Our bomb disposal crews are called to suspect packages in stations, offices and parked vehicles. They need a tracked bomb disposal robot, driven from a safe distance, so that nobody walks up to the object. The operator must see the way and the object by day and night, take hold of it, turn it as far round as needed and carry it off. The arm must hold its load if power fails. Where radio is forbidden, control and pictures must still get through.

The robot travels in a van and is lifted out by two people. It works in rain, is washed afterwards, and has to cross kerbs, stairs and narrow gangways. We build and mend our own field equipment, so crews must be able to change batteries and cables with hand tools. This is a premium product: dependability comes before price, but tooling has to pay at our volume.

Our workshop machines, cuts, folds, welds, prints, moulds and assembles electronics. Regular suppliers cover castings, forgings, extrusions, gears, heat treatment, coatings and standard drive parts.

| Need | Target or limit |
|---|---|
| Volume | 60 a year |
| Lift at full reach | 8 kg |
| Lift close in | 18 kg |
| Reach ahead of the tracks | at least 0.9 m |
| Reach above the floor | at least 1.4 m |
| Object width | up to 200 mm |
| Speed on the level | at least 0.5 m/s |
| Kerb | 125 mm |
| Stairs | 35 degrees, 170 mm risers |
| Width, everything included | at most 550 mm |
| Length over the tracks | at most 1.05 m |
| Height, arm down | at most 800 mm |
| Mass | at most 70 kg |
| Supply and running time | 24 V, 2 hours of mixed work |
| Weather | rain and splashing from all sides |

---

**Two lifts and a staircase**

Three cases size the machine: 8 kg at full stretch, 18 kg close in, and the whole robot on 35 degree stairs. The first tips it, the second loads the elbow and wrist, the third sizes the traction. A mass budget of 67 kg leaves 3 kg under the 70 kg limit.

**Tracks that meet a step below the axle**

Driven flippers would climb well, but add a powered axis on each side. A fixed raised nose does the job with none. Its axle is 164 mm up, so a 125 mm kerb meets the belt below it. A 170 mm riser meets it 6 mm above, where the 13 mm cleats have to hook on.

The ground span is 693 mm from front road wheel to tail wheel. Stair edges lie 170 / sin 35° = 296 mm apart, so the belt always spans two.

Each track has a 10 N·m, 160 rpm gearmotor and a 15 to 24 tooth chain, giving about 15 N·m and 100 rpm at the nose wheel. At the belt's 55.7 mm pitch radius that is 0.58 m/s and 269 N a side. The stairs ask 67 × 9.81 × sin 35° = 377 N of both sides together, against 538 N.

**Keeping the tail down**

The robot tips about its front road wheels, 35 mm ahead of the hull. A lithium pack would be lighter, but two lead-acid blocks put 6.4 kg behind the hull's middle, where weight helps. The idlers and tail wheels are steel for the same reason; the other wheels are aluminium.

A 60 × 30 mm steel bar on the rear wall adds 3.05 × 9.81 × 0.68 = 20 N·m. Without it, 8 kg at full reach would take 152 of the 168 N·m that hold the tail down. That is 90%, and the controller stops the arm at 92%. A heavier bar would help more, but two people have to lift the robot.

**An arm that folds short and reaches long**

A turret would add a joint that carries the arm's whole moment, and the tracks already turn the robot. The base is therefore fixed. The claw sits 56 mm to one side of the arm, so the base is bolted 6 degrees askew. This brings the claw within 10 mm of the centre line at half a metre ahead of the hull, though it drifts some 87 mm off at full reach.

The lower arm is 340 mm long and the upper arm 575 mm, plus a 300 mm telescope. A rigid upper arm of 875 mm would reach as far, but stick out 300 mm more when folded.

**Joints that hold without power**

At full reach the load hangs 1.31 m from the shoulder: 8 × 9.81 × 1.31 = 103 N·m. The arm's own weight adds an estimated 65, making 168 N·m. Close in, the elbow sees 18 × 9.81 × 0.79 = 140 N·m, and about 169 with the arm.

A planetary drive would need a brake at each joint. A single-start worm with a 4.8 degree lead angle locks itself: tan 4.8° is 0.08, its friction about 0.14. From rest, at about 30% efficiency, the 18 N·m motor gives 18 × 32 × 0.30 = 173 N·m, or about 214 at the driver's current limit. The rated margin is thin: if the weighed arm asks for more, both joints, which share one gearbox design, need a stronger motor.

Two 10 mm aluminium plates form the lower arm. Each takes 85 N·m, or some 29 MPa at its clip holes. Strain gauges on them read the load even when the motors stand still.

**Telescope and wrist**

The elbow motor and the cable fill the square tubes, so the lead screw runs alongside. Its motor gives 1.2 N·m × 2π / 3 mm × 0.33 = 830 N, at 19 mm/s. Acetal pads guide the inner tube. At full stroke the loaded pads are only 88 mm apart between centres, and the payload alone presses the rear one with 78.5 × 600 / 88 = 535 N. Longer overlap would cost stroke or folded length.

The wrist holds 18 kg at 217 mm, 38 N·m. A smaller self-locking worm set gives 50 running and 4.7 × 32 × 0.30 = 45 from rest.

**A claw that turns for ever**

If the grip motor turned with the claw, its wires would need a slip ring. Both motors stay in the claw box instead: one turns a hollow spindle, the other drives a screw through it and follows the roll turn for turn. The screw's 1,400 N makes 700 × 31 / 111 = 195 N at each jaw. Holding 18 kg by friction alone then needs a coefficient of 177 / 390 = 0.45. Ribbed rubber pads help, but smooth wet things should rest in the jaws' V or hang by a handle. A dropped package may go off, so before release the grip drive must be made stronger, to a force set by friction tests on wet pads; a heavier claw will cost some tipping margin, and some of the little that shoulder and elbow have to spare.

**What sixty a year allows**

Track, arm and base plates, decks and discs are laser cut; the hull is a folded 4 mm aluminium tub with welded ends. Gear housings are milled: cast ones, at 120 a year, would still need every bearing bore machined. Camera head, fork and the arm's cable duct are printed in nylon, where hollow shapes need no tool.

Only the track belts justify a mould. Rubber cleats and teeth are pressed onto a bought flat belt, whose aramid cords fix its length.

Motors, bearings, worm wheels, lead screws, chains, cameras and radio are bought.

**Cables, rain and a silent link**

The radio has a fibre port and a tether spool for places where transmitting is barred. Five cameras have LED rings or lamps.

Arm cables loop at each joint, and a coiled cord inside the tubes follows the telescope. Two push-pull plugs free the arm. Decks rest on 1 mm washers, which set the squeeze of 1.5 mm foam gaskets. Drive shafts have lip seals; hull and rear box breathe through membrane vents.

**Building and opening up**

The hull is welded and coated, then takes the traction motors. Each track frame is built on its inner plate and bolted on; the outer plate, belt and outer discs follow. The ballast is then screwed to the rear wall. Gearboxes are finished on the bench before the arm goes together, and the rear deck follows; the outside cables and the lids come last. To change batteries, a crew pulls the two plugs, removes six lid screws, unplugs the battery leads and undoes the straps.

**Check against the brief**

- 8 kg at full reach: the shoulder drive is to be tested with the stronger claw; it has 173 N·m rated and 214 at the current limit against 168 from rest with the present one. Tipping is to be tested: the estimate is 152 N·m against 188, a factor of 1.24, and less on a downward slope or with the stronger claw. This remains a weak spot; if weighing shows less, the tail needs more ballast. The controller slows the tracks above 70% of the tipping moment and stops moves that raise it at 92%.
- 18 kg close in: missed for smooth wet objects held by friction alone. The pads' wet friction has to be measured, and the grip motor, screw and linkage worked out for the force that it asks; the model still has the weaker grip drive. The lift itself is to be tested: the elbow has 173 N·m against 169. With the lower arm upright the claw takes the load from the floor about half a metre ahead of the hull. With the lower arm fully forward, an estimated 15.7 kg would tip the robot.
- Reach: met, 1.05 m ahead of the cleats and, with the lower arm upright, about 1.57 m up.
- Object width: met, 230 mm.
- Speed: met by calculation, 0.58 m/s.
- Kerb and stairs: thrust is sufficient; grip, the first riser and balance are to be tested; if the cleats slip, the nose has to be raised.
- Width: met, 484 mm over the handles, or about 490 with the camera's cable loop panned outward.
- Length: met, 924 mm, or 932 with the tensioner fully back.
- Height: met, 708 mm to the antenna's tip.
- Mass: to be tested. 67 kg is the budget: some 65 for the pieces, steel wheels and ballast included, and the rest for cables and the boards' parts. The stronger claw has to find its weight in the 3 kg that are left; the first machine must be weighed, axle by axle, which also settles the tipping margin.
- Supply: met, 24 V. Two hours is to be tested: 240 Wh allows at most 120 W on average, and lead-acid gives less at that rate. The average draw has to be worked out; if it is higher, larger blocks are needed.
- Weather: to be tested once the arm is closed. The shoulder and telescope motors stand bare, and the telescope's mouth is open round the inner tube; covers and a wiper aren't in the model yet.
- Load held without power: worms and lead screws lock at rest; shaking on stairs is to be tested. The roll's planetary and spur gears don't lock: an off-centre load can turn the claw and so slacken the grip. It needs a brake.
- Hand tools: enough for the batteries and the coiled cord. Missed for most other cables, which are soldered or fixed to motors, cameras or sockets; these ends need plugs.
- Volume: the processes suit 60 a year.
- Price: not costed.

design.py (build123d, millimetres) builds the pieces and their assembly, and ends with product, the parts list, where each made piece names the folder of its shop programs. Part 1 of 5:

FILE: design.py
"""It faces -y; +x is its left side."""
import math
from collections import namedtuple

from build123d import *


# ---------------------------------------------------------------- sizes
# Hull
HULL_X, HULL_L, HULL_Z, HULL_TOP = 118, 630, 50, 148  # half width, length, underside, rim
HULL_T, HULL_BEND, RIM_X, WALL_T = 4, 5, 94, 6
FLOOR = HULL_Z + HULL_T
DECK_T, DECK = 6, 155
DECK_SEAMS, DECK_SCREW_X = (245, 505), 105
GASKET_T, GASKET_GAP = 1.5, 1  # closed-cell foam, free and fitted
RAIL_W, RAIL_T = 16, 10  # under the decks' seams
FRONT_PLATE = (-109, 109, 53, 143)
FRONT_PLATE_T, FRONT_CAMERA_Z = 8, 130
TAIL_BALLAST, BALLAST_T = (-110, 110, 55, 115), 30  # on the rear wall, below its vents
SPEAKER_AT, SPEAKER_D = (52, 97), 36
MIC_AT, MIC_D = (-66, 110), 9.7
BATTERY, BATTERY_Y, BATTERY_TABS = (151, 111, 65), (429, 552), (10, 55)  # 12 V 10 Ah blocks on their sides
STRAP_T, STRAP_W, STRAP_X, STRAP_RISE = 2, 25, 93.5, 69.5
STRAP_SIDE, STRAP_SCREW_X = BATTERY[0] / 2 + 0.5, 87.5
STRAP_REACH = 68  # the rear strap's feet run forward to screws under the lid
LOUVRE_X, LOUVRE_Z, LOUVRE_PITCH, LOUVRES = 65, 67, 12, (22, 56, 68, 68, 56, 22)
BOARD_T, STANDOFF_H = 1.6, 8
POWER_BOARD, POWER_AT = (170, 100), (0, 306, FLOOR + STANDOFF_H)
CONTROL_BOARD, CONTROL_AT = (152, 84), (-10, 575, DECK + STANDOFF_H)
BOARD_INSET, BOARD_HOLE = 5, 3.2

# Tracks: wheel centres as (y, z); widths from the belt's middle
TRACK_X = 176
NOSE, IDLER, TAIL = (-138, 164), (565, 114), (658, 57)
ROAD = [(-35, 57), (205, 57), (445, 57)]
SMALL_WHEELS = [*ROAD, IDLER, TAIL]
BELT_W, BELT_T = 76, 5
PLY_W, PLY_T, TOOTH_STRIP, FEED_HOLE = 70, 1, 32, 5  # the belt's cords, the strip that joins its teeth, and the holes that fill it
CLEATS, CLEAT_H, CLEAT_FOOT, CLEAT_TOP = 39, 13, 24, 13
TOOTH_D, TOOTH_H, TOOTH_X, NOSE_GROOVES = 10, 4, 12, 14  # two inner teeth to a cleat, between flat lanes
NOSE_R, WHEEL_R, DRUM_X, JOURNAL_D = 53.2, 39, 26, 35
LANE, WAIST_D = (14, 24), 36  # the small wheels run on two rims, clear of the teeth
PLATE_IN, PLATE_T, EAR_AT, EAR_RELIEF = 29, 6, (86, 636), 4
PLATE_OUT = PLATE_IN + PLATE_T
SEAT_PRESS = 0.02  # interference, half on a journal and half in a housing
WHEEL_SEAT, BEARING_FLANGE, RING_R = 47.02, 1.5, 32  # F6807 bearings, pressed on the wheels, slide in these seats
WHEEL_FLOAT = 0.4  # a wheel's end play between the plates
WHEEL_SHOULDER = PLATE_IN - BEARING_FLANGE - WHEEL_FLOAT / 2
DISC_IN, DISC_T, NOSE_DISC_D, WHEEL_DISC_D, DISC_SCREW_R = 38.6, 3, 120, 92, 12
DISC_OUT = DISC_IN + DISC_T
FRAME_BOLT_AT, FRAME_WASHER_T = [(130, 126), (325, 120), (490, 122)], 4
LOW_BOLT_AT = [(105, 76), (505, 76)]  # a second row, to the inner plate alone, takes the track's overhang as a couple
HULL_BOLT_AT = FRAME_BOLT_AT + LOW_BOLT_AT
PILOT_SEAT, PILOT_L = 12, 5.5  # the spacers' pilots line the two plates up
TENSION_BAR, BAR_D = (498, 55), 18
TENSION_BLOCK, SLACKEN, TAKE_UP = (526, 612, 38, 72), 9, 8  # the block and its travel each way
SPANNER_WINDOW = (506, 526, 35, 79)
PLATE_END, SKID = 581, (62, 655, 18)  # the skid: from, to along the top run, depth
Shoe = namedtuple("Shoe", "sole tongue screws")  # along its run of the belt
RAMP_SHOE, GROUND_SHOE = Shoe((25, 118), (38, 102), (55, 85)), Shoe((53, 188), (53, 175), (90, 166))
SHOE_GAP, SHOE_SCREW_IN, SHOE_DEPTH = 1, 14.5, 19.5  # from the belt's inner face
HANDLE_Y, HANDLE_Z, HANDLE_OUT, HANDLE_IN, HANDLE_D, HANDLE_BEND, HANDLE_THREAD = (190, 295), 148, 27, 17, 8, 14, 22
CHAIN_PITCH, CHAIN_LINKS, CHAIN_X, CHAIN_SPAN = 9.525, 60, -19, 192  # ISO 606 06B-1
CHAIN_PLATE, JOCKEY, JOCKEY_D, JOCKEY_SLOT = 8.2, (-80, 107), 19, (97, 124)  # the roller that takes up the chain's slack
DRIVE_TEETH, NOSE_TEETH, DRIVE_Z, DRIVE_SHAFT_D = 15, 24, 106, 20
DRIVE = (NOSE[0] + math.sqrt(CHAIN_SPAN ** 2 - (NOSE[1] - DRIVE_Z) ** 2), DRIVE_Z)
TRACK_GAP = TRACK_X - PLATE_OUT - HULL_X
DRIVE_HOLE, GEARMOTOR_R, DRIVE_SHAFT_START = 30, 28, 68.5
PILOT_HOLE, GEARMOTOR_PILOT = 42.4, 3  # the gearmotor's pilot passes the hull and enters the drive bearing's own bore
DRIVE_BEARING_X = HULL_X + GEARMOTOR_PILOT
DRIVE_GROOVE = (DRIVE_BEARING_X - 1.3, DRIVE_BEARING_X)  # DIN 471
SEAL_TRACK_D, SEAL_TRACK = 25, (DRIVE_BEARING_X + 12, TRACK_X - PLATE_OUT)
STUB_D, STUB_START, STUB_HOLE = 14, 184, 18  # the shaft's end passes the outer plate without touching it
DRIVE_KEY_X, SPROCKET_SCREW_R = (90, 166), 25.5

# Arm: it is bolted askew, which keeps the offset claw near the centre line
SHOULDER_AT, ARM_SKEW = (-6, 45, 245), -6
SHOULDER_ANGLE, TUBE_ANGLE, WRIST_ANGLE, ROLL_ANGLE, FINGER_ANGLE = 47, -3, 27, -12, 5
LOWER_L, UPPER_L, STROKE = 340, 575, 300
BASE_T, GEAR_X, GEAR_SPLIT, GEAR_R, GEAR_FOOT, GEAR_FRONT = 10, 27, 21, 52, 80, 55
GEAR_POCKET, GEAR_BOSS, POST_AT = 88, (14, -50), (61, -12)  # the boss is where the housing takes the cover's place
GEAR_OUTLINE = [(0, 0, GEAR_R), (4 - GEAR_FRONT, -28, 4), (9 - GEAR_FRONT, 9 - GEAR_FOOT, 9), (GEAR_R - 1, 1 - GEAR_FOOT, 1)]
GEAR_SEAM, SEAM_W = [(y, z, r + more) for (y, z, r), more in zip(GEAR_OUTLINE, (-0.8, -0.8, -0.8, 2))], 1
WormSet = namedtuple("WormSet", "module teeth worm_d face thread")
ARM_WORM = WormSet(2.5, 32, 30, 24, 36)
WRIST_WORM = WormSet(1.6, 32, 20, 14, 24)
TUBE_Z, NECK_Z = ((w.module * w.teeth + w.worm_d) / 2 for w in (ARM_WORM, WRIST_WORM))
HEX_PLAY, HEX_DEPTH = 0.1, 1.5  # the sockets in which the gearmotors' hexagon shafts slide, and their depth in widths
ARM_WORM_END, WRIST_WORM_END = -34, -24
BACKLASH, JOINT_SHAFT_D, SQUARE, SHIM_T = 0.12, 25, 17, 0.5
ARM_IN, ARM_T, ARM_W, ARM_END_R, CROSS_AT = 40, 10, 44, 27, 150
ARM_OUT = ARM_IN + ARM_T
SHAFT_END = ARM_OUT - 0.5
OUTER_TUBE, INNER_TUBE, TUBE_WALL, TUBE_R = 50, 40, 3, 5
MOUNT_L, MOUNT_FLOOR, COLLAR = 41, 10, 58  # the collar round the outer tube
DRUM_R, DRUM_RIGHT, DRUM_SPLIT, DRUM_LEFT = 54, -22.5, -13.5, 16.5
DRUM_FLOOR, DRUM_POCKET, DRUM_POCKET_AT, DRUM_SPIGOT = 7.5, 72, (0, -7), 3  # off centre, so that the wheel rises into mesh
NECK, NECK_Y, SOCKET_Y, MOTOR_PLATE_T = 48, (37, 72), 40, 6
WRIST_SHAFT_BORE = (13, 32)  # across and deep
SOCKET_AT, SOCKET_T, WIRE_HOLE = (6, 185), 4, (9.5, 61)
DUCT_UNDER, DUCT_FOOT, DUCT_TOP, DUCT_WALL = 2.5, 4.5, 15, 2  # above the neck
# Along the upper arm, ahead of the elbow
OUTER_START, WRIST_MOTOR_AT = GEAR_R + MOUNT_FLOOR, UPPER_L - SOCKET_Y - MOTOR_PLATE_T
OUTER_END, INNER_START, INNER_END = UPPER_L - NECK_Y[1], 104.5, WRIST_MOTOR_AT - 0.5
ARM_MOTOR_L, WRIST_MOTOR_L, TAIL_SCREW_R = 122, 85, 11
ELBOW_MOTOR_END, WRIST_MOTOR_END = OUTER_START + ARM_MOTOR_L, WRIST_MOTOR_AT - WRIST_MOTOR_L
INNER_BEVEL, CORD_HOLE, CORD_SLOT, WIRE_SLOT = 30, (8, 102), 12, 10  # the inner tube's end leans back over the wires
PAD_W, PAD_L, PAD_T, PEG_D = 28, 22, 1.9, 12  # the pads' thickness and the collar are milled to suit each batch of tube
TOP_PAD, SIDE_PAD, BOTTOM_PAD = 104, 120, 129  # on the inner tube; with the front pads they span 110 at full stroke
GUIDE_CAP, GUIDE_END, CORD_D, COIL_R, COIL_TURNS = (120, 252), 402, 5.5, 12, 11
CORD_PLUGS, CORD_TIES, BULKHEAD_T = (222, 408), (248, 384), 3  # where the coiled cord is plugged and tied, at either end
SCREW_X, SCREW_MOTOR_AT, SCREW_CAP_AT, GUARD_START, NUT_AT = 48, 125, 140, 148, 150
SCREW_GROOVE = (SCREW_CAP_AT - 11.1, SCREW_CAP_AT - 10)  # DIN 471, for the screw's pull
GUARD_D, GUARD_WALL, PUSH_D, PUSH_WALL, LUG_Y, LUG_END = 35, 1.5, 25, 3, 84, 96
CARRIER_T, NUT_THREAD = 10, (20, 1)
BLOCK_Y, BLOCK_FOOT, BLOCK_OUT = 23, COLLAR / 2 + 6, SCREW_X + 20
SIDE_BOX, SIDE_BOX_L = (50, 100, -20, 60), 28
GAUGE_Y = CROSS_AT - 32  # the strain gauges on the lower arm
GUARD_END = UPPER_L - LUG_END - 1 - CARRIER_T
LUG_PIN_SEAT = 3.98  # grips a 4 m6 pin

# Claw box, about the wrist axis
BOX_X, BOX_Z, BOX_FRONT, BOX_SPLIT, BOX_REAR = (31, 81), (-40, 46), -46, -26, 24
ROLL_X, ROLL_Z = 56, -14
ROLL_TEETH, PINION_TEETH = 42, 24  # module 1
ROLL_HUB, ROLL_FACE, PINION_FACE, GEAR_ROOM = (-20, -10), (-19.5, -10.5), (10.5, 20), 10.5
PINION_JOURNAL, BUSH_D, BUSH_L = 14, 16, 6
BOX_DOWEL_D, BOX_DOWEL_L, BOX_DOWEL_SEAT = 5, 16, 4.98
PINION_Z = ROLL_Z + (ROLL_TEETH + PINION_TEETH) / 2
ROLL_MOTOR_Y, GRIP_MOTOR_Y, MOTOR_COVER_END, CLAW_CAMERA_Z = -16, 1.5, 78, 34

# Claw: +y runs from the box's front to the tips
INNER_PIVOT, OUTER_PIVOT, PIVOT_Y, PIVOT_D, PIVOT_EYE, PIVOT_SEAT = 53, 66, 44, 5, 5.05, 4.98
LINK_L, LINK_W, LINK_T, LINK_Z = 111, 8.5, 5, 5.5
YOKE_Z, YOKE_BACK, YOKE_FLOOR, JAW_FACE, JAW_L = 16, 5, 22, 19, 62
JAW_LINE, JAW_PAD_T = [(-JAW_FACE, JAW_L), (-JAW_FACE, 40), (-9.5, 16, 5), (-JAW_FACE, -3)], 1.8
SPINDLE_D, CIRCLIP_GROOVE, TONGUE_END, YOKE_SOCKET, SPINDLE_END = 20, (-30.3, -29), 18, 18.5, -32
CROSS_PIN_X, CRANK_LEAN, CLAW_OPENING, ROD_D = 22, -4, 230, 12.4
CROSS_Y = PIVOT_Y + (INNER_PIVOT - CROSS_PIN_X) * math.tan(math.radians(FINGER_ANGLE + CRANK_LEAN))

# Rear deck
BOX, BOX_R, BOX_WALL, PILLAR_H, LID_T = (-100, 100, 525, 625), 6, 4, 75, 6
BOX_FOOT, BOX_TOP, LID_TOP = DECK + GASKET_GAP, DECK + PILLAR_H - GASKET_GAP, DECK + PILLAR_H + LID_T
GLAND_Z, DISPLAY_Z, DECK_HOLE = 196, 214, (80, 580)
ARM_SHELL, BASE_SHELL, PLUG_L, JACKET_D = 24, 20, 52, 5.5  # the sockets' threads (x 1), their plugs, and the cables that the glands seal on
FRAME_X, FRAME_Y, FRAME_D, FRAME_TOP, LADDER_T = 110, (530, 620), 12, 409, 6
ANTENNA_X, ANTENNA_Z, ANTENNA_TOP = -143, 304, 708
RADIO_AT, RADIO, SPOOL_D, SPOOL_RISE = (-9, 575), (78, 70, 87), 120, 64
MAST_AT, MAST_D, MAST_HEAD_D, MAST_FOOT, MAST_TOP = (165, 505, 390), 46, 62, -98, 68
PAN_FLANGE, TILT_Z, FORK_IN, FORK_OUT, ZOOM_BACK = 74, 167, 29, 57, 6
TILT_RANGE, TILT_STOP_R = (-45, 90), 16  # the stop pin stands below the tilt axis
TILT_HUB, TILT_HUB_T, POD_HATCH = 18, 6, (-17, 17, 46, 58, 4)
FORK_EXIT = PAN_FLANGE + 18  # the head's cable
FORK_FOOT_D = 42  # flat on the pan spindle all round its wire hole, it keeps the rain out
WEEP_D, WEEP_AT = 3, (0, -15)  # drains the mast


# ---------------------------------------------------------------- places
def on(face, level, *points):
    """Places on a face, their z out of it; points are the two other coordinates, in x, y, z order."""
    k, way = "XYZ".index(face[1]), [0, 0, 0]
    way[k] = 1 if face[0] == "+" else -1
    across = [(0, 1, 0), (0, 0, 1), (1, 0, 0)][k]
    return [Location(Plane((*p[:k], level, *p[k:]), across, tuple(way))) for p in points or [(0, 0)]]


def within(*frames):
    """Each place of the last list in each frame of the lists before it."""
    places = [Location()]
    for frame in frames:
        places = [a * b for a in places for b in (frame if isinstance(frame, list) else [frame])]
    return places


def tracks(level, *points, facing=1):
    """Places on the right and then the left track, level mm outboard of the belt's middle."""
    return [p for s in (-1, 1) for p in on("+X" if s * facing > 0 else "-X", s * (TRACK_X + level), *points)]


def polar(r, angle, centre=(0, 0)):
    return centre[0] + r * math.cos(math.radians(angle)), centre[1] + r * math.sin(math.radians(angle))


def ring(r, count, start=0, centre=(0, 0)):
    return [polar(r, start + 360 * k / count, centre) for k in range(count)]


def grid(us, vs):
    return [(u, v) for u in us for v in vs]


def both(half, middle=0):
    return middle - half, middle + half


def wraps(wheels):
    """The angles at which a band meets and leaves each wheel (u, v, r), anticlockwise; r is negative for one on its back."""
    leave = [math.degrees(math.atan2(b[1] - a[1], b[0] - a[0]) - math.acos((a[2] - b[2]) / math.dist(a[:2], b[:2])))
             for a, b in zip(wheels, wheels[1:] + wheels[:1])]
    return [(leave[k - 1], leave[k - 1] + (leave[k] - leave[k - 1]) % math.copysign(360, w[2])) for k, w in enumerate(wheels)]


def stations(wheels, count, turns=None, skip=0):
    """Evenly spaced places on a band, their x outward. turns: the band's length for one turn of each wheel."""
    turns = turns or [2 * math.pi * w[2] for w in wheels]
    legs = []
    for wheel, after, (meet, leave), turn in zip(wheels, wheels[1:] + wheels[:1], wraps(wheels), turns):
        run = math.dist(polar(wheel[2], leave, wheel), polar(after[2], leave, after))
        legs.append((wheel, meet, turn, (leave - meet) / 360 * turn, run))
    step, s, places = sum(leg[3] + leg[4] for leg in legs) / count, skip, []
    for wheel, meet, turn, arc, run in legs:
        while s < arc + run and len(places) < count:
            angle = meet + min(s, arc) / turn * 360
            places.append(Pos(*polar(max(s - arc, 0), angle + 90, polar(wheel[2], angle, wheel))) * Rot(0, 0, angle))
            s += step
        s -= arc + run
    return places


def pitch_radius(teeth):
    return CHAIN_PITCH / 2 / math.sin(math.pi / teeth)


def clocked(places, angle):
    """A right and a left wheel, turned alike."""
    return [p * Rot(0, 0, s * angle) for p, s in zip(places, (-1, 1))]


def worm_places(frame, gears, angle):
    """The wheel, turned by angle about x, and the worm in mesh beneath it."""
    drop = (gears.module * gears.teeth + gears.worm_d) / 2
    return frame * Rot(angle, 0, 0) * on("+X", 0)[0], frame * on("+Y", 0, (0, -drop))[0] * Rot(0, 0, -gears.teeth * (angle + 90) % 360)


CORD = [(*NOSE, NOSE_R + BELT_T / 2), *[(*w, WHEEL_R + BELT_T / 2) for w in (ROAD[0], TAIL, IDLER)]]
NOSE_ANGLE = wraps(CORD)[0][0]
TOP_RUN = Pos(*polar(NOSE_R - TOOTH_H, NOSE_ANGLE, NOSE)) * Rot(0, 0, NOSE_ANGLE - 90)  # along the teeth's tips, in (y, z)
RAMP_RUN, GROUND_RUN = (Pos(*polar(WHEEL_R, meet, wheel)) * Rot(0, 0, meet - 90)  # forward along the belt's inner face, y outward
                        for wheel, (meet, _) in zip(CORD[1:3], wraps(CORD)[1:3]))
JOCKEY_PATH_D = JOCKEY_D + CHAIN_PLATE + 0.5
SPROCKETS = [(*NOSE, pitch_radius(NOSE_TEETH)), (*JOCKEY, -JOCKEY_PATH_D / 2), (*DRIVE, pitch_radius(DRIVE_TEETH))]
CHAIN = stations(SPROCKETS, CHAIN_LINKS, [NOSE_TEETH * CHAIN_PITCH, -math.pi * JOCKEY_PATH_D, DRIVE_TEETH * CHAIN_PITCH],
                 (NOSE_ANGLE - wraps(SPROCKETS)[0][0]) * NOSE_TEETH / 360 % 1 * CHAIN_PITCH)
DRIVE_ANGLE = max(CHAIN, key=lambda p: p.position.X).orientation.Z

ARM = Pos(*SHOULDER_AT) * Rot(0, 0, ARM_SKEW)
LOWER = ARM * Rot(SHOULDER_ANGLE, 0, 0)
LOWER_ENDS = [LOWER, LOWER * Pos(0, LOWER_L, 0)]
UPPER = LOWER_ENDS[1] * Rot(TUBE_ANGLE - SHOULDER_ANGLE, 0, 0)
GEARBOXES = [ARM, UPPER * Rot(180, 0, 0)]
TUBE = UPPER * Pos(0, 0, TUBE_Z) * Rot(90, 0, 0)  # z along the telescope, y up
SCREW_AXIS = TUBE * Pos(SCREW_X, 0, 0)
WRIST = UPPER * Pos(0, -UPPER_L, TUBE_Z - NECK_Z)
CLAW_BOX = WRIST * Rot(WRIST_ANGLE, 0, 0)
CLAW = CLAW_BOX * Pos(ROLL_X, BOX_FRONT, ROLL_Z) * Rot(0, ROLL_ANGLE, 0) * Rot(0, 0, 180)
SPINDLE = CLAW * on("+Y", 0)[0]
FINGERS = [CLAW, CLAW * Rot(0, 180, 0)]
JAW_AT = Pos(*polar(LINK_L, 90 - FINGER_ANGLE, (INNER_PIVOT, PIVOT_Y)))
JAW_PIVOTS = [(0, 0), (OUTER_PIVOT - INNER_PIVOT, 0)]
ROLL_MOTOR = CLAW_BOX * on("-Y", ROLL_MOTOR_Y, (ROLL_X, PINION_Z))[0]
PINION = ROLL_MOTOR * Rot(0, 0, 180 / PINION_TEETH + ROLL_ANGLE * ROLL_TEETH / PINION_TEETH)
GRIP_MOTOR = CLAW_BOX * on("-Y", GRIP_MOTOR_Y, (ROLL_X, ROLL_Z))[0]
ARM_WHEELS, ARM_WORMS = map(list, zip(worm_places(GEARBOXES[0], ARM_WORM, SHOULDER_ANGLE),
                                      worm_places(GEARBOXES[1], ARM_WORM, SHOULDER_ANGLE - TUBE_ANGLE - 180)))
WRIST_WHEEL, WRIST_WORM_AT = worm_places(WRIST * Rot(0, 180, 0), WRIST_WORM, -WRIST_ANGLE)
MOUNT = on("+Y", GEAR_R, (0, -TUBE_Z))[0]
MOTOR_PLATE = on("+Y", SOCKET_Y, (0, NECK_Z))[0]
MAST = Pos(*MAST_AT)
HEAD = MAST * Pos(0, 0, TILT_Z)
TILT_MOTOR = on("-X", FORK_IN + 3, (0, TILT_Z))[0] * Rot(0, 0, -90)
POST_FEET = [Pos(x, POST_AT[1]) * Rot(0, 0, -ARM_SKEW) for x in both(POST_AT[0])]  # the cameras look along the line of travel
POSTS = [foot * Rot(0, 0, turn) * Pos(-POST_AT[0], 0) for foot, turn in zip(POST_FEET[::-1], (0, 180))]
DRIVE_CAMERAS = [foot * Pos(x, -6, -9) for foot, x in zip(POST_FEET, both(26))]


def pad_places(spots, outer=False):
    """On the inner tube or in the outer one, by angle round the tube and place along it; z runs into the wall."""
    reach = OUTER_TUBE / 2 - TUBE_WALL if outer else INNER_TUBE / 2
    return [Rot(0, 0, angle) * on("+X" if outer else "-X", reach, (0, z))[0] for angle, z in spots]


INNER_PADS = pad_places([(0, SIDE_PAD), (180, SIDE_PAD), (90, TOP_PAD), (270, BOTTOM_PAD)])
OUTER_PADS = pad_places(grid((0, 180), [SIDE_PAD + STROKE + PAD_L]) + grid((0, 180, 90, 270), [OUTER_END - PAD_L / 2]), outer=True)

# ---------------------------------------------------------------- screws: standard, thread, length, and the seats of their heads
Screws = namedtuple("Screws", "standard d length places")
CAP, BUTTON, SUNK, PAN, HEX, SET, TAPPING = "ISO4762", "ISO7380", "ISO10642", "ISO7045", "ISO4017", "ISO4026", "TAPPING"
PITCH = {3: 0.5, 4: 0.7, 5: 0.8, 6: 1, 8: 1.25, 10: 1.5}
CLEARANCE = {2.9: 3.4, 3: 3.4, 4: 4.5, 5: 5.5, 6: 6.6, 8: 9}

SKID_SCREW_AT, EAR_HOLES = grid((270, 450), [-11]), grid(both(8), [-11])  # along the top run
EAR_SCREW_AT = [(ear + u, v) for ear in EAR_AT for u, v in EAR_HOLES]
SHOE_SCREW_AT = [tuple((run * Pos(u, -SHOE_SCREW_IN)).position)[:2] for run, shoe in ((RAMP_RUN, RAMP_SHOE), (GROUND_RUN, GROUND_SHOE))
                 for u in shoe.screws]
CLAMP_SCREW_AT, TAIL_SCREW_AT = [(564, 58), (543, 45)], grid([602], both(10, TENSION_BAR[1]))
FRONT_DECK_SCREWS = Screws(BUTTON, 4, 12, on("+Z", DECK, *grid(both(DECK_SCREW_X), (24, 92, 160, 228))))
EDGE_SCREWS = Screws(BUTTON, 3, 16, on("+Z", DECK, *grid(both(63), [WALL_T / 2])))
LID_SCREWS = Screws(BUTTON, 4, 12, on("+Z", DECK, *grid(both(DECK_SCREW_X), (262, 375, 488))))
REAR_DECK_SCREWS = Screws(BUTTON, 4, 12, on("+Z", DECK, *grid(both(DECK_SCREW_X), (516, 600))))
SPACER_AT = [tuple(p.position)[:2] for screws in (FRONT_DECK_SCREWS, LID_SCREWS, REAR_DECK_SCREWS) for p in screws.places]
FRONT_PLATE_SCREWS = Screws(CAP, 3, 10, on("-Y", -4.5, *grid((-99, -33, 33, 99), (62, 134))))
FRONT_CAMERA_SCREWS = Screws(BUTTON, 3, 8, on("-Y", -3, *grid(both(14), both(11.5, FRONT_CAMERA_Z))))
STRAP_SCREWS = Screws(BUTTON, 4, 6, on("+Z", STRAP_T, *grid(both(STRAP_SCREW_X), [0])))
BATTERIES = on("+Z", FLOOR, *grid([0], BATTERY_Y))
STRAP_FEET = [BATTERIES[0], BATTERIES[1] * Pos(0, -STRAP_REACH, 0)]
HULL_VENTS = on("+Y", HULL_L, *grid(both(60), [132]))  # they let the batteries' gas out
BALLAST_SCREWS = Screws(CAP, 6, 30, on("+Y", HULL_L + BALLAST_T - 7, *grid(both(80), (70, 100))))
GEARMOTOR_SCREWS = Screws(CAP, 5, 30, on("+Z", 16, *ring(GEARMOTOR_R, 4, 45)))
SPROCKET_SCREWS = Screws(BUTTON, 5, 16, on("-Z", CHAIN_X - 2.65, *ring(SPROCKET_SCREW_R, 4)))
BASE_SCREWS = Screws(CAP, 8, 16, on("-Z", -GEAR_FOOT - BASE_T - DECK_T, *grid(both(40), (0, 52, 104))))
FOOT_SCREWS = Screws(SUNK, 6, 20, on("-Z", -GEAR_FOOT - BASE_T, *grid(both(15), [-40]), *grid(both(21), [28])))
POST_SCREWS = Screws(SUNK, 6, 25, on("-Z", -GEAR_FOOT - BASE_T, (POST_AT[0], 0)))
DRIVE_CAMERA_SCREWS = Screws(BUTTON, 4, 12, on("-Y", -4, *grid(both(7), [-28])))
GEAR_COVER_SCREWS = Screws(CAP, 3, 12, on("+X", GEAR_X, *[polar(48, a) for a in (20, 90, 160)], (-48, -28), (43, -25), (-49, -56), (-5, -75)))
GREASE_PLUGS = Screws(BUTTON, 5, 6, on("-X", -GEAR_X, (-30, -25), (-20, -TUBE_Z)))
SIDE_SCREWS = Screws(CAP, 3, 6, on("-X", -GEAR_X, polar(48, 160), polar(48, 187), (-48, -28), (-49, -56)))  # they blank an accessory's threads
FILLER_CAP = on("+Z", GEAR_R, (-7.5, 0))
MOUNT_SCREWS = Screws(CAP, 5, 16, on("+Z", MOUNT_FLOOR - 5.2, *grid(both(19.5), both(16.5))))
ARM_MOTOR_SCREWS = Screws(BUTTON, 4, 12, on("-Z", 5, *ring(17.5, 4)))
POT_SCREWS = Screws(CAP, 3, 8, on("+Z", 3, *grid(both(29), [0])))
POTS = [*within(GEARBOXES, on("+X", GEAR_X)), *within(WRIST, on("+X", DRUM_LEFT))]
CROSS_SCREWS = Screws(BUTTON, 6, 20, [p for s in (-1, 1) for p in on("+X" if s > 0 else "-X", s * ARM_OUT, *grid(both(13, CROSS_AT), [0]))])
TUBE_SCREW_AT = grid(both(16), (OUTER_START + 9, OUTER_START + 23))
TUBE_SCREWS = Screws(BUTTON, 5, 8, on("-X", -COLLAR / 2, *TUBE_SCREW_AT))
BLOCK_SCREWS = Screws(SUNK, 5, 16, on("+X", BLOCK_FOOT, *TUBE_SCREW_AT))
SIDE_BOX_SCREWS = Screws(CAP, 4, 12, on("+X", BLOCK_OUT + 5, *grid(both(12), [(SCREW_MOTOR_AT + SCREW_CAP_AT) / 2])))
GUIDE_SCREWS = Screws(BUTTON, 3, 6, on("+Z", ELBOW_MOTOR_END + BULKHEAD_T, *ring(TAIL_SCREW_R, 2, 90)))
ANCHOR_SCREWS = Screws(BUTTON, 3, 6, on("-Z", WRIST_MOTOR_END - BULKHEAD_T, *ring(TAIL_SCREW_R, 2, 90)))
SCREW_CAP_SCREWS = Screws(SUNK, 3, 30, on("+Z", GUARD_START, *ring(13.5, 4)))
CARRIER_SCREWS = Screws(CAP, 3, 12, on("+X", OUTER_TUBE / 2 + 9, *grid(both(17), [GUARD_END + CARRIER_T / 2])))
NECK_SCREW_AT = grid((52, 65), both(9, NECK_Z))
NECK_SCREWS = Screws(SUNK, 4, 8, on("-X", -NECK / 2, *NECK_SCREW_AT))
LUG_SCREWS = Screws(SUNK, 4, 12, on("+X", NECK / 2 + 5, *NECK_SCREW_AT))
DUCT_SCREWS = Screws(BUTTON, 3, 8, on("+Z", DUCT_FOOT, (-10, 65), (-10, 47), (13, 47)))
WRIST_MOTOR_SCREWS = Screws(SUNK, 3, 12, on("-Z", 0, *ring(13.5, 4)))
MOTOR_PLATE_SCREWS = Screws(CAP, 3, 10, on("+Z", MOTOR_PLATE_T - 3, *grid(both(15.5), both(11))))
DRUM_SCREWS = Screws(SUNK, 3, 16, on("-X", DRUM_RIGHT, *[polar(48, a) for a in (140, 200, 250, 305, 355)]))
# They blank the two threads of a tool mount, on either side of its pin hole
MARK_ANGLE, MARK_HOLES, MARK_DEPTH = 20.5, [(7, -4.5), (-7, 4.5)], 2.5
DRUM_MARK = Rot(-MARK_ANGLE, 0, 0) * on("-Y", -DRUM_R, (4, 0))[0]
BLANKING_SCREWS = Screws(PAN, 4, 6, within(DRUM_MARK, on("+Z", -MARK_DEPTH, *MARK_HOLES)))
FLANGE_SCREWS = Screws(SUNK, 4, 10, on("-X", BOX_X[0] - 3.5, *ring(20, 6)))
BOX_SCREWS = Screws(CAP, 4, 30, on("+Y", BOX_SPLIT + 20, *grid(both(19.5, ROLL_X), (BOX_Z[0] + 5.5, BOX_Z[1] - 5.5))))
BOX_DOWEL_AT = grid(both(20, ROLL_X), [PINION_Z + 6])
ROLL_MOTOR_SCREWS = Screws(SUNK, 3, 16, on("-Y", BOX_SPLIT, *ring(13.5, 4, 45, (ROLL_X, PINION_Z))))
GRIP_MOTOR_SCREWS = Screws(SUNK, 3, 10, on("-Y", GRIP_MOTOR_Y - 5, *ring(11, 4, 0, (ROLL_X, ROLL_Z))))
MOTOR_COVER_SCREWS = Screws(BUTTON, 3, 8, on("+Y", BOX_REAR + 2.5, *grid(both(20.5, ROLL_X), (-27.5, 33))))
CLAW_CAMERA_SCREWS = Screws(BUTTON, 3, 8, on("+X", BOX_X[1] + 3, *grid((-18, -4), [CLAW_CAMERA_Z - 27])))
BOX_PLUG = Screws(SET, 4, 6, on("-Z", BOX_Z[0], (ROLL_X, GRIP_MOTOR_Y - 8.5)))
YOKE_SCREWS = Screws(BUTTON, 4, 30, on("+Z", YOKE_Z, *grid(both(13), [13])))
PILLAR_AT = grid(both(91.6), (532.8, 617.2))  # they locate the box and set its gaskets' squeeze
BOX_LID_SCREWS = Screws(BUTTON, 4, 12, on("+Z", LID_TOP + 0.8, *PILLAR_AT))
UPRIGHT_AT = grid(both(FRAME_X), FRAME_Y)
UPRIGHT_SCREWS = Screws(SUNK, 6, 20, on("-Z", DECK - DECK_T, *UPRIGHT_AT))
LADDER_SCREWS = Screws(SUNK, 5, 16, on("+Z", FRAME_TOP + LADDER_T, *UPRIGHT_AT))
RADIO_SCREWS = Screws(BUTTON, 4, 16, on("+Z", FRAME_TOP + LADDER_T + 3, *grid(both(32, RADIO_AT[0]), both(29, RADIO_AT[1]))))
BRACKET_SCREWS = Screws(CAP, 6, 10, on("-Y", FRAME_Y[0] - FRAME_D / 2 - 10, *grid([FRAME_X], (MAST_AT[2] - 39, MAST_AT[2] - 24))))
MAST_SCREWS = Screws(SET, 6, 6, on("+Y", MAST_AT[1] + MAST_D / 2 + 6, (MAST_AT[0], MAST_AT[2] - 8)))
MAST_PLUG = Screws(SET, 6, 8, on("+X", MAST_HEAD_D / 2, (0, 12)))
PAN_MOTOR_SCREWS = Screws(SUNK, 3, 12, on("+Z", 4, *ring(11, 4)))
FORK_SCREWS = Screws(CAP, 4, 20, on("+Z", PAN_FLANGE + 10, *ring(14, 3, 30)))
FORK_COVER_SCREWS = Screws(TAPPING, 2.9, 9.5, on("+X", FORK_OUT + 1.5, (0, PAN_FLANGE + 13), (0, TILT_Z + 20)))

# Cable clips, by the seats of their screws; the cable lies along a clip's y
CLIP_T, CLIP_W, ARM_CLIP_D, SMALL_CLIP_D = 2, 10, 6, 4.2
DECK_CLIPS = on("+Z", DECK + CLIP_T, (78, 236), (-42, 236))
BASE_CLIP = on("+Z", CLIP_T - GEAR_FOOT, (47, 84))[0] * Rot(0, 0, 180)
LOWER_CLIPS = within(on("+X", ARM_OUT + CLIP_T, (105, -10), (240, -10)), Rot(0, 0, -90))
BLOCK_CLIP = on("-Y", -BLOCK_Y - CLIP_T, (SCREW_X + 5, 132))[0] * Rot(0, 0, 90)
TUBE_CLIP = on("-Y", -OUTER_TUBE / 2 - CLIP_T, (-8, 130))[0] * Rot(0, 0, 90)
BOX_CLIP = on("-Z", BOX_Z[0] - CLIP_T, (46, 8))[0]

# Plugs of the boards: nets from pin 1
TRUNK_PINS = ["VARM", "GND", "VCTL", "VSW", "COIL", "TX", "RX"]
SENSORS = "+5V_OUT"  # whatever leaves the box has its own resettable fuse
VIDEO = {name: [f"+12V_{name}", "GND", f"VIDEO_{name}", "GND"] for name in ("FRONT", "RIGHT", "LEFT", "CLAW", "MAST")}  # supply, core and screen
SERVO = {axis: [f"{axis}_A", f"{axis}_B", SENSORS, "GND", f"{axis}_ENC_A", f"{axis}_ENC_B"] for axis in ("ROLL", "GRIP", "TILT")}
SERVO |= {axis: [f"{axis}_A", f"{axis}_B", SENSORS, "GND", "CLOCK", f"{axis}_DATA"] for axis in ("TELESCOPE", "PAN")}
CLAW_PINS = [*SERVO["ROLL"], *SERVO["GRIP"], *VIDEO["CLAW"]]
CORD_PINS = ["WRIST_A", "WRIST_B", "ROLL_A", "ROLL_B", "GRIP_A", "GRIP_B", SENSORS, "GND", "WRIST_POS", *SERVO["ROLL"][4:], *SERVO["GRIP"][4:],
             *VIDEO["CLAW"]]
ARM_PINS = [*CORD_PINS, "ELBOW_POS", *SERVO["TELESCOPE"][4:], "ELBOW_A", "ELBOW_B", "TELESCOPE_A", "TELESCOPE_B"]
GAUGE_PINS = ["VLOOP", "LOAD"]
BASE_PINS = ["SHOULDER_A", "SHOULDER_B", SENSORS, "GND", "SHOULDER_POS", *VIDEO["RIGHT"], *VIDEO["LEFT"], None]
HEAD_PINS = [*SERVO["TILT"], *VIDEO["MAST"], "ZOOM", "LAMP"]
MAST_PINS = [*SERVO["PAN"], *HEAD_PINS]
FRONT_PINS = [*VIDEO["FRONT"], "SPEAKER", "GND", "MIC", "GND"]
RADIO_PINS = ["+12V_RADIO", "GND", "RADIO_TX", "RADIO_RX", "TALK", "LISTEN", "GND", "VIDEO", "GND"]
PANEL_PINS = ["VCTL", "VSW", "VSW", "COIL", "VSW", "GND"]


def drive_pins(side):
    return ["COIL", f"{side}_BRAKE", "+5V", "GND", f"{side}_ENC_A", f"{side}_ENC_B"]


def clip_screws(*places, short=False):
    return Screws(BUTTON, *((3, 5) if short else (4, 8)), list(places))


# ---------------------------------------------------------------- sketches and features
def rect(u0, u1, v0, v1, r=0):
    with BuildSketch() as sketch, Locations(((u0 + u1) / 2, (v0 + v1) / 2)):
        RectangleRounded(u1 - u0, v1 - v0, r) if r else Rectangle(u1 - u0, v1 - v0)
    return sketch.sketch


def square(size, r=0, centre=(0, 0)):
    return rect(*both(size / 2, centre[0]), *both(size / 2, centre[1]), r)


def circles(d, *centres):
    with BuildSketch() as sketch, Locations(*(centres or [(0, 0)])):
        Circle(d / 2)
    return sketch.sketch


def outline(*corners):
    """A polygon of corners (u, v) or (u, v, radius)."""
    with BuildSketch() as sketch:
        Polygon(*[c[:2] for c in corners], align=None)
        for u, v, r in (c for c in corners if len(c) > 2):
            fillet(sketch.vertices().sort_by_distance((u, v, 0))[0], r)
    return sketch.sketch


def symmetric(*corners):
    """An outline from its right half."""
    return outline(*corners, *[(-c[0], *c[1:]) for c in corners[::-1] if c[0]])


def band(*wheels, grow=0):
    """What a band round the wheels (u, v, r) encloses."""
    wheels = [(u, v, r + grow) for u, v, r in wheels]
    with BuildSketch() as sketch:
        with BuildLine():
            for wheel, after, (meet, leave) in zip(wheels, wheels[1:] + wheels[:1], wraps(wheels)):
                CenterArc(wheel[:2], wheel[2], meet, leave - meet)
                Line(polar(wheel[2], leave, wheel), polar(after[2], leave, after))
        make_face()
    return sketch.sketch


def slot(a, b, width):
    return band((*a, width / 2), (*b, width / 2))


def gear(module, teeth, addendum=1):
    """Involute teeth of 20 degrees, one on +x."""
    pitch, pressure = module * teeth / 2, math.radians(20)
    base, root, tip = pitch * math.cos(pressure), pitch - 1.25 * module, pitch + addendum * module

    def half(r):
        roll = math.acos(min(base / r, 1))
        return math.degrees((math.pi * module / 2 - BACKLASH) / (2 * pitch) + math.tan(pressure) - pressure - math.tan(roll) + roll)

    flank = (max(base, root), pitch, tip)
    with BuildSketch() as sketch:
        with BuildLine():
            for k in range(teeth):
                at, step = 360 * k / teeth, 360 / teeth
                for s in (-1, 1):
                    ThreePointArc(*[polar(r, at + s * half(r)) for r in flank])
                    if base > root:
                        Line(polar(root, at + s * half(root)), polar(base, at + s * half(base)))
                ThreePointArc(*[polar(tip, at + s * half(tip)) for s in (-1, 0, 1)])
                Line(polar(root, at + half(root)), polar(root, at + step - half(root)))
        make_face()
    return sketch.sketch


def pad(sketch, axis, start, end, mode=Mode.ADD):
    """Extrudes along an axis a sketch that is drawn in the two other coordinates."""
    plane = {"X": Plane.YZ.offset(start), "Y": Plane.XZ.offset(-start), "Z": Plane.XY.offset(start)}[axis]
    extrude(plane * sketch, end - start, dir=tuple(int(axis == a) for a in "XYZ"), mode=mode)


def pocket(sketch, axis, start, end):
    pad(sketch, axis, start, end, Mode.SUBTRACT)


def revolved(profile, places=(Location(),), mode=Mode.ADD):
    """Revolves a half section of (r, z) about the z of each place."""
    with BuildPart() as body:
        revolve(Plane.XZ * outline(*profile), Axis.Z)
    add([place * body.part for place in places], mode=mode)


def stepped(start, steps, lead):
    profile, z = [], start
    for d, to in steps:
        profile, z = profile + [(d / 2, z), (d / 2, to)], to
    first, last = steps[0][0] / 2, steps[-1][0] / 2
    return [(0, start), (first - lead, start), (first, start + abs(lead)), *profile[1:-1], (last, z - abs(lead)), (last - lead, z), (0, z)]


def turned(start, *steps, lead=0.5):
    """A shaft along z of steps (diameter, up to z), chamfered at its ends."""
    revolved(stepped(start, steps, lead))


def bored(start, *steps, lead=0.5):
    """A through bore along z of steps (diameter, up to z), with lead-ins."""
    revolved(stepped(start, steps, -lead), mode=Mode.SUBTRACT)


def holes(places, d, depth, lead=0):
    """Flat-bottomed or through holes; lead is the chamfer of a seat."""
    mouth = [(d / 2 + lead, 0), (d / 2, -lead)] if lead else [(d / 2, 0)]
    revolved([(0, 0), *mouth, (d / 2, -depth), (0, -depth)], places, Mode.SUBTRACT)


def cleared(screws, *frames, counterbore=0):
    """Clearance holes, with the countersinks or counterbores of their heads."""
    r, head = CLEARANCE[screws.d] / 2, 1.12 * screws.d
    mouth = [(0, 0), (r, 0)]
    if screws.standard == SUNK:
        mouth = [(0, 0), (head, 0), (r, r - head)]
    if counterbore:
        mouth = [(0, counterbore), (0.75 * screws.d + 1, counterbore), (0.75 * screws.d + 1, 0), (r, 0)]
    revolved([*mouth, (r, -screws.length), (0, -screws.length)], within(*frames, screws.places), Mode.SUBTRACT)


def tapped(screws, *frames, through=0):
    """Threads at their major diameter: blind, past the screws' tips, or through to that depth."""
    places, pitch, r = within(*frames, screws.places), PITCH[screws.d], screws.d / 2
    if through:
        return holes(places, screws.d, through)
    thread, core = screws.length + 1.5 * pitch, r - pitch / 2
    drilled = thread + 2 * pitch
    revolved([(0, 0), (r, 0), (r, -thread), (core, -thread), (core, -drilled), (0, -drilled - core * math.tan(math.radians(20)))], places, Mode.SUBTRACT)


KEYWAY = {2: (2, 1.2, 1), 4: (4, 2.5, 1.8), 6: (6, 3.5, 2.8), 8: (7, 4, 3.3)}  # DIN 6885 by width: height, depth in shaft, depth in hub


def bearing_seat(size):
    """A housing bore that takes the outer ring with a light press."""
    return round(BEARINGS[size][1] - SEAT_PRESS / 2, 2)


def journal(d):
    """A k5 shaft, pressed into its bearings."""
    return d + SEAT_PRESS / 2


def hub_bore(d):
    """Slides on a journal."""
    return journal(d) + 0.02


def key_seat(d, width, length, z, side=1):
    ends = grid([0], both((length - width) / 2, z))
    pocket(slot(*ends, width), "X", *sorted((side * (d / 2 - KEYWAY[width][1]), side * (d / 2 + 0.1))))


def keyway(d, width, start, end, keys=1):
    reach = d / 2 + KEYWAY[width][2]
    pocket(rect(-reach * (keys - 1), reach, *both(width / 2)), "Z", start, end)


def key_place(d, width, z):
    return Pos(d / 2 - KEYWAY[width][1], 0, z) * Rot(0, 90, 0)


def hexagon(across):
    return outline(*ring(across / math.sqrt(3), 6))


def hex_socket(place, motor):
    """Rotary broached for a gearmotor's shaft, with room for the chips; it takes torque and no thrust."""
    holes([place], motor.flats + HEX_PLAY, HEX_DEPTH * motor.flats + 2)
    extrude(place * hexagon(motor.flats + HEX_PLAY), HEX_DEPTH * motor.flats, dir=-place.z_axis.direction, mode=Mode.SUBTRACT)


def on_top_run(points):
    return [tuple((TOP_RUN * Pos(*p)).position)[:2] for p in points]


def board_holes(size):
    return grid(both(size[0] / 2 - BOARD_INSET), both(size[1] / 2 - BOARD_INSET)) + [(0, 0)]


# ---------------------------------------------------------------- hull
def make_hull_tub():
    with BuildPart() as tub:
        pad(rect(-HULL_X, HULL_X, HULL_Z, HULL_TOP, HULL_BEND + HULL_T), "Y", WALL_T, HULL_L - WALL_T)
        pocket(rect(*both(HULL_X - HULL_T), FLOOR, HULL_TOP - HULL_T, HULL_BEND), "Y", 0, HULL_L)
        pocket(rect(*both(RIM_X), HULL_TOP - HULL_T, HULL_TOP), "Y", 0, HULL_L)
        pocket(circles(PILOT_HOLE, DRIVE), "X", *both(HULL_X))
        pocket(circles(CLEARANCE[8], *HULL_BOLT_AT), "X", *both(HULL_X))
        cleared(GEARMOTOR_SCREWS, tracks(HULL_X - TRACK_X, DRIVE))
        for screws in (FRONT_DECK_SCREWS, LID_SCREWS, REAR_DECK_SCREWS):
            tapped(screws, through=12)
        tapped(STRAP_SCREWS, STRAP_FEET, through=8)
        holes(within(Pos(*POWER_AT), on("+Z", -STANDOFF_H, *board_holes(POWER_BOARD))), 3, HULL_T)
    return tub.part


def make_front_wall():
    with BuildPart() as wall:
        pad(rect(-HULL_X, HULL_X, HULL_Z, HULL_TOP, HULL_BEND + HULL_T), "Y", 0, WALL_T)
        pocket(circles(24.5, (0, FRONT_CAMERA_Z)), "Y", 0, WALL_T)
        pocket(circles(SPEAKER_D + 0.3, SPEAKER_AT), "Y", 0, WALL_T)
        pocket(circles(MIC_D + 0.3, MIC_AT), "Y", 0, WALL_T)
        tapped(FRONT_PLATE_SCREWS, through=12)
        tapped(FRONT_CAMERA_SCREWS, through=12)
        tapped(EDGE_SCREWS)
    return wall.part


def make_rear_wall():
    # Closes the tub
    with BuildPart() as wall:
        pad(rect(-HULL_X, HULL_X, HULL_Z, HULL_TOP, HULL_BEND + HULL_T), "Y", -WALL_T, 0)
        holes(within(Pos(0, -HULL_L, 0), HULL_VENTS), 16, WALL_T)  # M16 x 1.5
        tapped(BALLAST_SCREWS, Pos(0, -HULL_L, 0), through=30)
    return wall.part


def make_tail_ballast():
    # Its weight offsets the arm's
    with BuildPart() as ballast:
        pad(rect(*TAIL_BALLAST, 4), "Y", HULL_L, HULL_L + BALLAST_T)
        chamfer(ballast.faces().sort_by(Axis.Y)[-1].edges(), 2)
        cleared(BALLAST_SCREWS, counterbore=7)
    return ballast.part


def make_front_plate():
    _, x, low, high = FRONT_PLATE
    with BuildPart() as plate:
        pad(symmetric((x, low, 7), (x, high, 7), (22, high, 4), (22, FRONT_CAMERA_Z - 19, 6)), "Y", -FRONT_PLATE_T, 0)
        chamfer(plate.faces().sort_by(Axis.Y)[0].edges(), 2)
        for k, length in enumerate(LOUVRES):  # the two longest are open to the speaker
            z = LOUVRE_Z + k * LOUVRE_PITCH
            pocket(slot(*grid(both(length / 2, LOUVRE_X), [z]), 5), "Y", -FRONT_PLATE_T, 3 - FRONT_PLATE_T)
            if length == max(LOUVRES):
                pocket(slot(*grid(both(14, SPEAKER_AT[0]), [z]), 5), "Y", -FRONT_PLATE_T, 0)
        pocket(circles(2, MIC_AT, *ring(4, 6, 0, MIC_AT)), "Y", -FRONT_PLATE_T, 0)
        cleared(FRONT_PLATE_SCREWS, counterbore=4)
    return plate.part


def make_deck_gasket():
    # Seals the decks to the tub's rim
    with BuildPart() as gasket:
        pad(rect(*both(HULL_X - 4), 0, HULL_L, 3), "Z", 0, GASKET_T)
        edges = [2 * WALL_T, *[y for seam in DECK_SEAMS for y in both(RAIL_W / 2, seam)], HULL_L - WALL_T]
        for front, rear in zip(edges[::2], edges[1::2]):
            pocket(rect(*both(RIM_X + 1), front, rear, 3), "Z", 0, GASKET_T)
        pocket(circles(10.5, *SPACER_AT), "Z", 0, GASKET_T)
        holes(EDGE_SCREWS.places, CLEARANCE[EDGE_SCREWS.d], DECK)
    return gasket.part


def make_seam_rail():
    # Trimmed to fit between the rims, it carries the gasket across under a seam
    with BuildPart() as rail:
        pad(rect(*both(RIM_X), *both(RAIL_W / 2)), "Z", HULL_TOP - RAIL_T, HULL_TOP)
    return rail.part


def make_front_deck():
    with BuildPart() as deck:
        pad(rect(*both(HULL_X), 0, DECK_SEAMS[0], 3), "Z", DECK - DECK_T, DECK)
        cleared(FRONT_DECK_SCREWS)
        cleared(EDGE_SCREWS)
        cleared(BASE_SCREWS, ARM)
        tapped(clip_screws(*DECK_CLIPS), through=10)
    return deck.part


def make_battery_lid():
    with BuildPart() as lid:
        pad(rect(*both(HULL_X), DECK_SEAMS[0] + 0.5, DECK_SEAMS[1] - 0.5, 3), "Z", DECK - DECK_T, DECK)
        cleared(LID_SCREWS)
    return lid.part


def make_rear_deck():
    with BuildPart() as deck:
        pad(rect(*both(HULL_X), DECK_SEAMS[1], HULL_L, 3), "Z", DECK - DECK_T, DECK)
        holes(on("+Z", DECK, DECK_HOLE), 24, DECK_T)
        holes(within(Pos(*CONTROL_AT), on("+Z", -STANDOFF_H, *board_holes(CONTROL_BOARD))), 3, DECK_T)
        cleared(REAR_DECK_SCREWS)
        cleared(UPRIGHT_SCREWS)
        holes(on("+Z", DECK, *PILLAR_AT), 4, DECK_T)
    return deck.part

def make_battery_strap(reach=0):
    # Holds a battery down
    side, t = STRAP_SIDE, STRAP_T
    with BuildPart() as strap:
        pad(symmetric((side, STRAP_RISE - t, t), (side, 0, 2 * t), (STRAP_X, 0), (STRAP_X, t), (side + t, t, t), (side + t, STRAP_RISE, 2 * t)),
            "Y", -STRAP_W / 2 - reach, STRAP_W / 2)
        if reach:
            pocket(rect(-2 * reach, -STRAP_W / 2, STRAP_W, 2 * STRAP_RISE, 10), "X", *both(STRAP_X))
        cleared(STRAP_SCREWS, Pos(0, -reach, 0))
    return strap.part


def make_rear_strap():
    return make_battery_strap(STRAP_REACH)


def make_battery_pad():
    # Lies under the strap
    with BuildPart() as cushion:
        pad(rect(*both(65), *both(STRAP_W / 2), 2), "Z", 0, 3)  # squeezed to 2.5 by the strap
    return cushion.part


def make_battery_buffer():
    # Keeps the batteries from sliding
    with BuildPart() as buffer:
        pad(rect(*both(20), *both(6), 2), "Z", 0, 10)
    return buffer.part


def make_board(size):
    # The bare board
    with BuildPart() as board:
        pad(rect(*both(size[0] / 2), *both(size[1] / 2)), "Z", 0, BOARD_T)
        pocket(circles(BOARD_HOLE, *board_holes(size)), "Z", 0, BOARD_T)
    return board.part


def make_power_board():
    return make_board(POWER_BOARD)


def make_control_board():
    return make_board(CONTROL_BOARD)


# ---------------------------------------------------------------- tracks
def plate_seats(d, *centres):
    """Bearing seats through a side plate, with a lead-in on both faces."""
    revolved(stepped(-PLATE_T / 2, [(d, PLATE_T / 2)], -0.5), on("+X", 0, *centres), Mode.SUBTRACT)


def make_side_plate(outer=True):
    """One piece for both tracks."""
    low, through = ROAD[0][1] - RING_R, ("X", *both(PLATE_T / 2))
    with BuildPart() as plate:
        pad(band((*NOSE, NOSE_R - TOOTH_H - 3), (*ROAD[0], RING_R), (PLATE_END + 1, TAIL[1], RING_R), (*IDLER, RING_R)), *through)
        pocket(outline((PLATE_END, 0), (700, 0), (700, 100), (604, 100), (PLATE_END, 80, 5)), *through)
        for (front, _), (rear, _) in zip(ROAD, ROAD[1:]):  # arches between the road wheels
            pocket(outline((front + 28, low - 5), (rear - 28, low - 5), (rear - 70, 62, 40), (front + 70, 62, 40)), *through)
        pocket(outline((146, 90, 5), (204, 106, 5), (204, 135, 5), (146, 141, 5)), *through)
        pocket(outline((218, 106, 5), (300, 82, 5), (300, 132, 5), (218, 138, 5)), *through)
        pocket(outline((348, 80, 5), (400, 92, 5), (400, 138, 5), (348, 138, 5)), *through)
        pocket(outline((414, 100, 5), (470, 104, 5), (470, 136, 5), (414, 138, 5)), *through)
        pocket(slot(*on_top_run([(70, -28), (200, -28)]), 6), *through)
        plate_seats(WHEEL_SEAT, NOSE, *ROAD, IDLER)
        plate_seats(PILOT_SEAT, *FRAME_BOLT_AT)
        pocket(circles(CLEARANCE[6], TENSION_BAR), *through)
        pocket(circles(CLEARANCE[5], *on_top_run(SKID_SCREW_AT + EAR_SCREW_AT), *SHOE_SCREW_AT), *through)
        for y, z in CLAMP_SCREW_AT:
            pocket(slot((y - SLACKEN, z), (y + TAKE_UP, z), CLEARANCE[6]), *through)
        if outer:
            pocket(circles(STUB_HOLE, DRIVE), *through)
            pocket(circles(CLEARANCE[8], *grid(HANDLE_Y, [HANDLE_Z])), *through)
            pocket(rect(*SPANNER_WINDOW, 4), *through)
        else:
            pocket(circles(DRIVE_HOLE, DRIVE), *through)
            pocket(circles(CLEARANCE[8], *LOW_BOLT_AT), *through)
            pocket(slot(*grid(JOCKEY[:1], JOCKEY_SLOT), 8.4), *through)
    return plate.part


def make_inner_plate():
    return make_side_plate(outer=False)


def make_tail_plate():
    through = ("X", *both(PLATE_T / 2))
    with BuildPart() as plate:
        pad(band((PLATE_END + SLACKEN + 5, 70, 5), (PLATE_END + SLACKEN + 5, 40, 5), (*TAIL, RING_R)), *through)
        plate_seats(WHEEL_SEAT, TAIL)
        pocket(circles(CLEARANCE[6], *TAIL_SCREW_AT), *through)
    return plate.part


def make_tension_block():
    # Carries the tail plates; the jack screw pushes it back
    front, rear, low, high = TENSION_BLOCK
    with BuildPart() as block:
        pad(rect(*both(PLATE_IN), front, rear), "Z", low, high)
        pocket(rect(*both(PLATE_IN - 11), front + 24, rear - 17, 7), "Z", low, high)
        pocket(circles(CLEARANCE[6], *CLAMP_SCREW_AT), "X", *both(PLATE_IN))
        for face, x in (("-X", -PLATE_OUT), ("+X", PLATE_OUT)):
            tapped(Screws(BUTTON, 6, 16, on(face, x, *TAIL_SCREW_AT)))
        holes(on("-Y", front, (0, TENSION_BAR[1])), 8, 25)
    return block.part


def make_clamp_bar():
    # The nut of both clamp bolts, so that they are worked from outside alone
    with BuildPart() as bar:
        pad(slot(*CLAMP_SCREW_AT, 12), "X", -5, 5)
        pocket(circles(6, *CLAMP_SCREW_AT), "X", -5, 5)
    return bar.part


def make_tension_bar():
    # The jack screw bears on it
    with BuildPart() as bar:
        turned(-PLATE_IN, (BAR_D, PLATE_IN))
        tapped(Screws(BUTTON, 6, 16, on("+Z", PLATE_OUT) + on("-Z", -PLATE_OUT)))
    return bar.part


def make_frame_spacer():
    # Screwed on a hull bolt with a tommy bar, it clamps the inner plate and then carries the outer one
    end, pilot = PLATE_IN + PILOT_L, PILOT_SEAT - 0.05
    with BuildPart() as spacer:
        turned(-end, (pilot, -PLATE_IN), (BAR_D, PLATE_IN), (pilot, end))
        tapped(Screws(HEX, 8, 21, on("+Z", end) + on("-Z", -end)))
        pocket(circles(6), "X", *both(BAR_D))
    return spacer.part


def make_frame_standoff():
    # Stands between hull and track frame
    with BuildPart() as standoff:
        turned(0, (24, TRACK_GAP))
        bored(0, (8.5, TRACK_GAP))
    return standoff.part


def make_belt_skid():
    # A channel under the top run
    start, end, depth = SKID
    with BuildPart() as skid:
        pad(rect(start, end, -depth, TOOTH_H - 0.3), "Z", *both(PLATE_IN))
        pocket(rect(start, end, -1, TOOTH_H), "Z", *both(PLATE_IN - 10))  # the teeth's way
        pocket(rect(start + 8, end - 6, *both(PLATE_IN - 11), 9), "Y", -depth, -4)
        pocket(circles(5, *SKID_SCREW_AT, *EAR_SCREW_AT), "Z", *both(PLATE_IN))
    return skid.part


def make_shoe(shoe):
    # Covers both plates' edges where a kerb or stair presses the belt in
    edge = RING_R - WHEEL_R
    with BuildPart() as skid:
        pad(rect(*shoe.sole, edge, -SHOE_GAP), "Z", *both(PLATE_OUT))
        pad(rect(*shoe.tongue, -SHOE_DEPTH, edge), "Z", *both(PLATE_IN))
        pocket(rect(*shoe.sole, -TOOTH_H - SHOE_GAP, 0), "Z", *both(LANE[0]))  # the teeth's way
        chamfer(skid.faces().group_by(Axis.Y)[-1].edges(), 1.5)
        for face, z in (("+Z", PLATE_OUT), ("-Z", -PLATE_OUT)):
            tapped(Screws(BUTTON, 5, 16, on(face, z, *grid(shoe.screws, [-SHOE_SCREW_IN]))))
    return skid.part
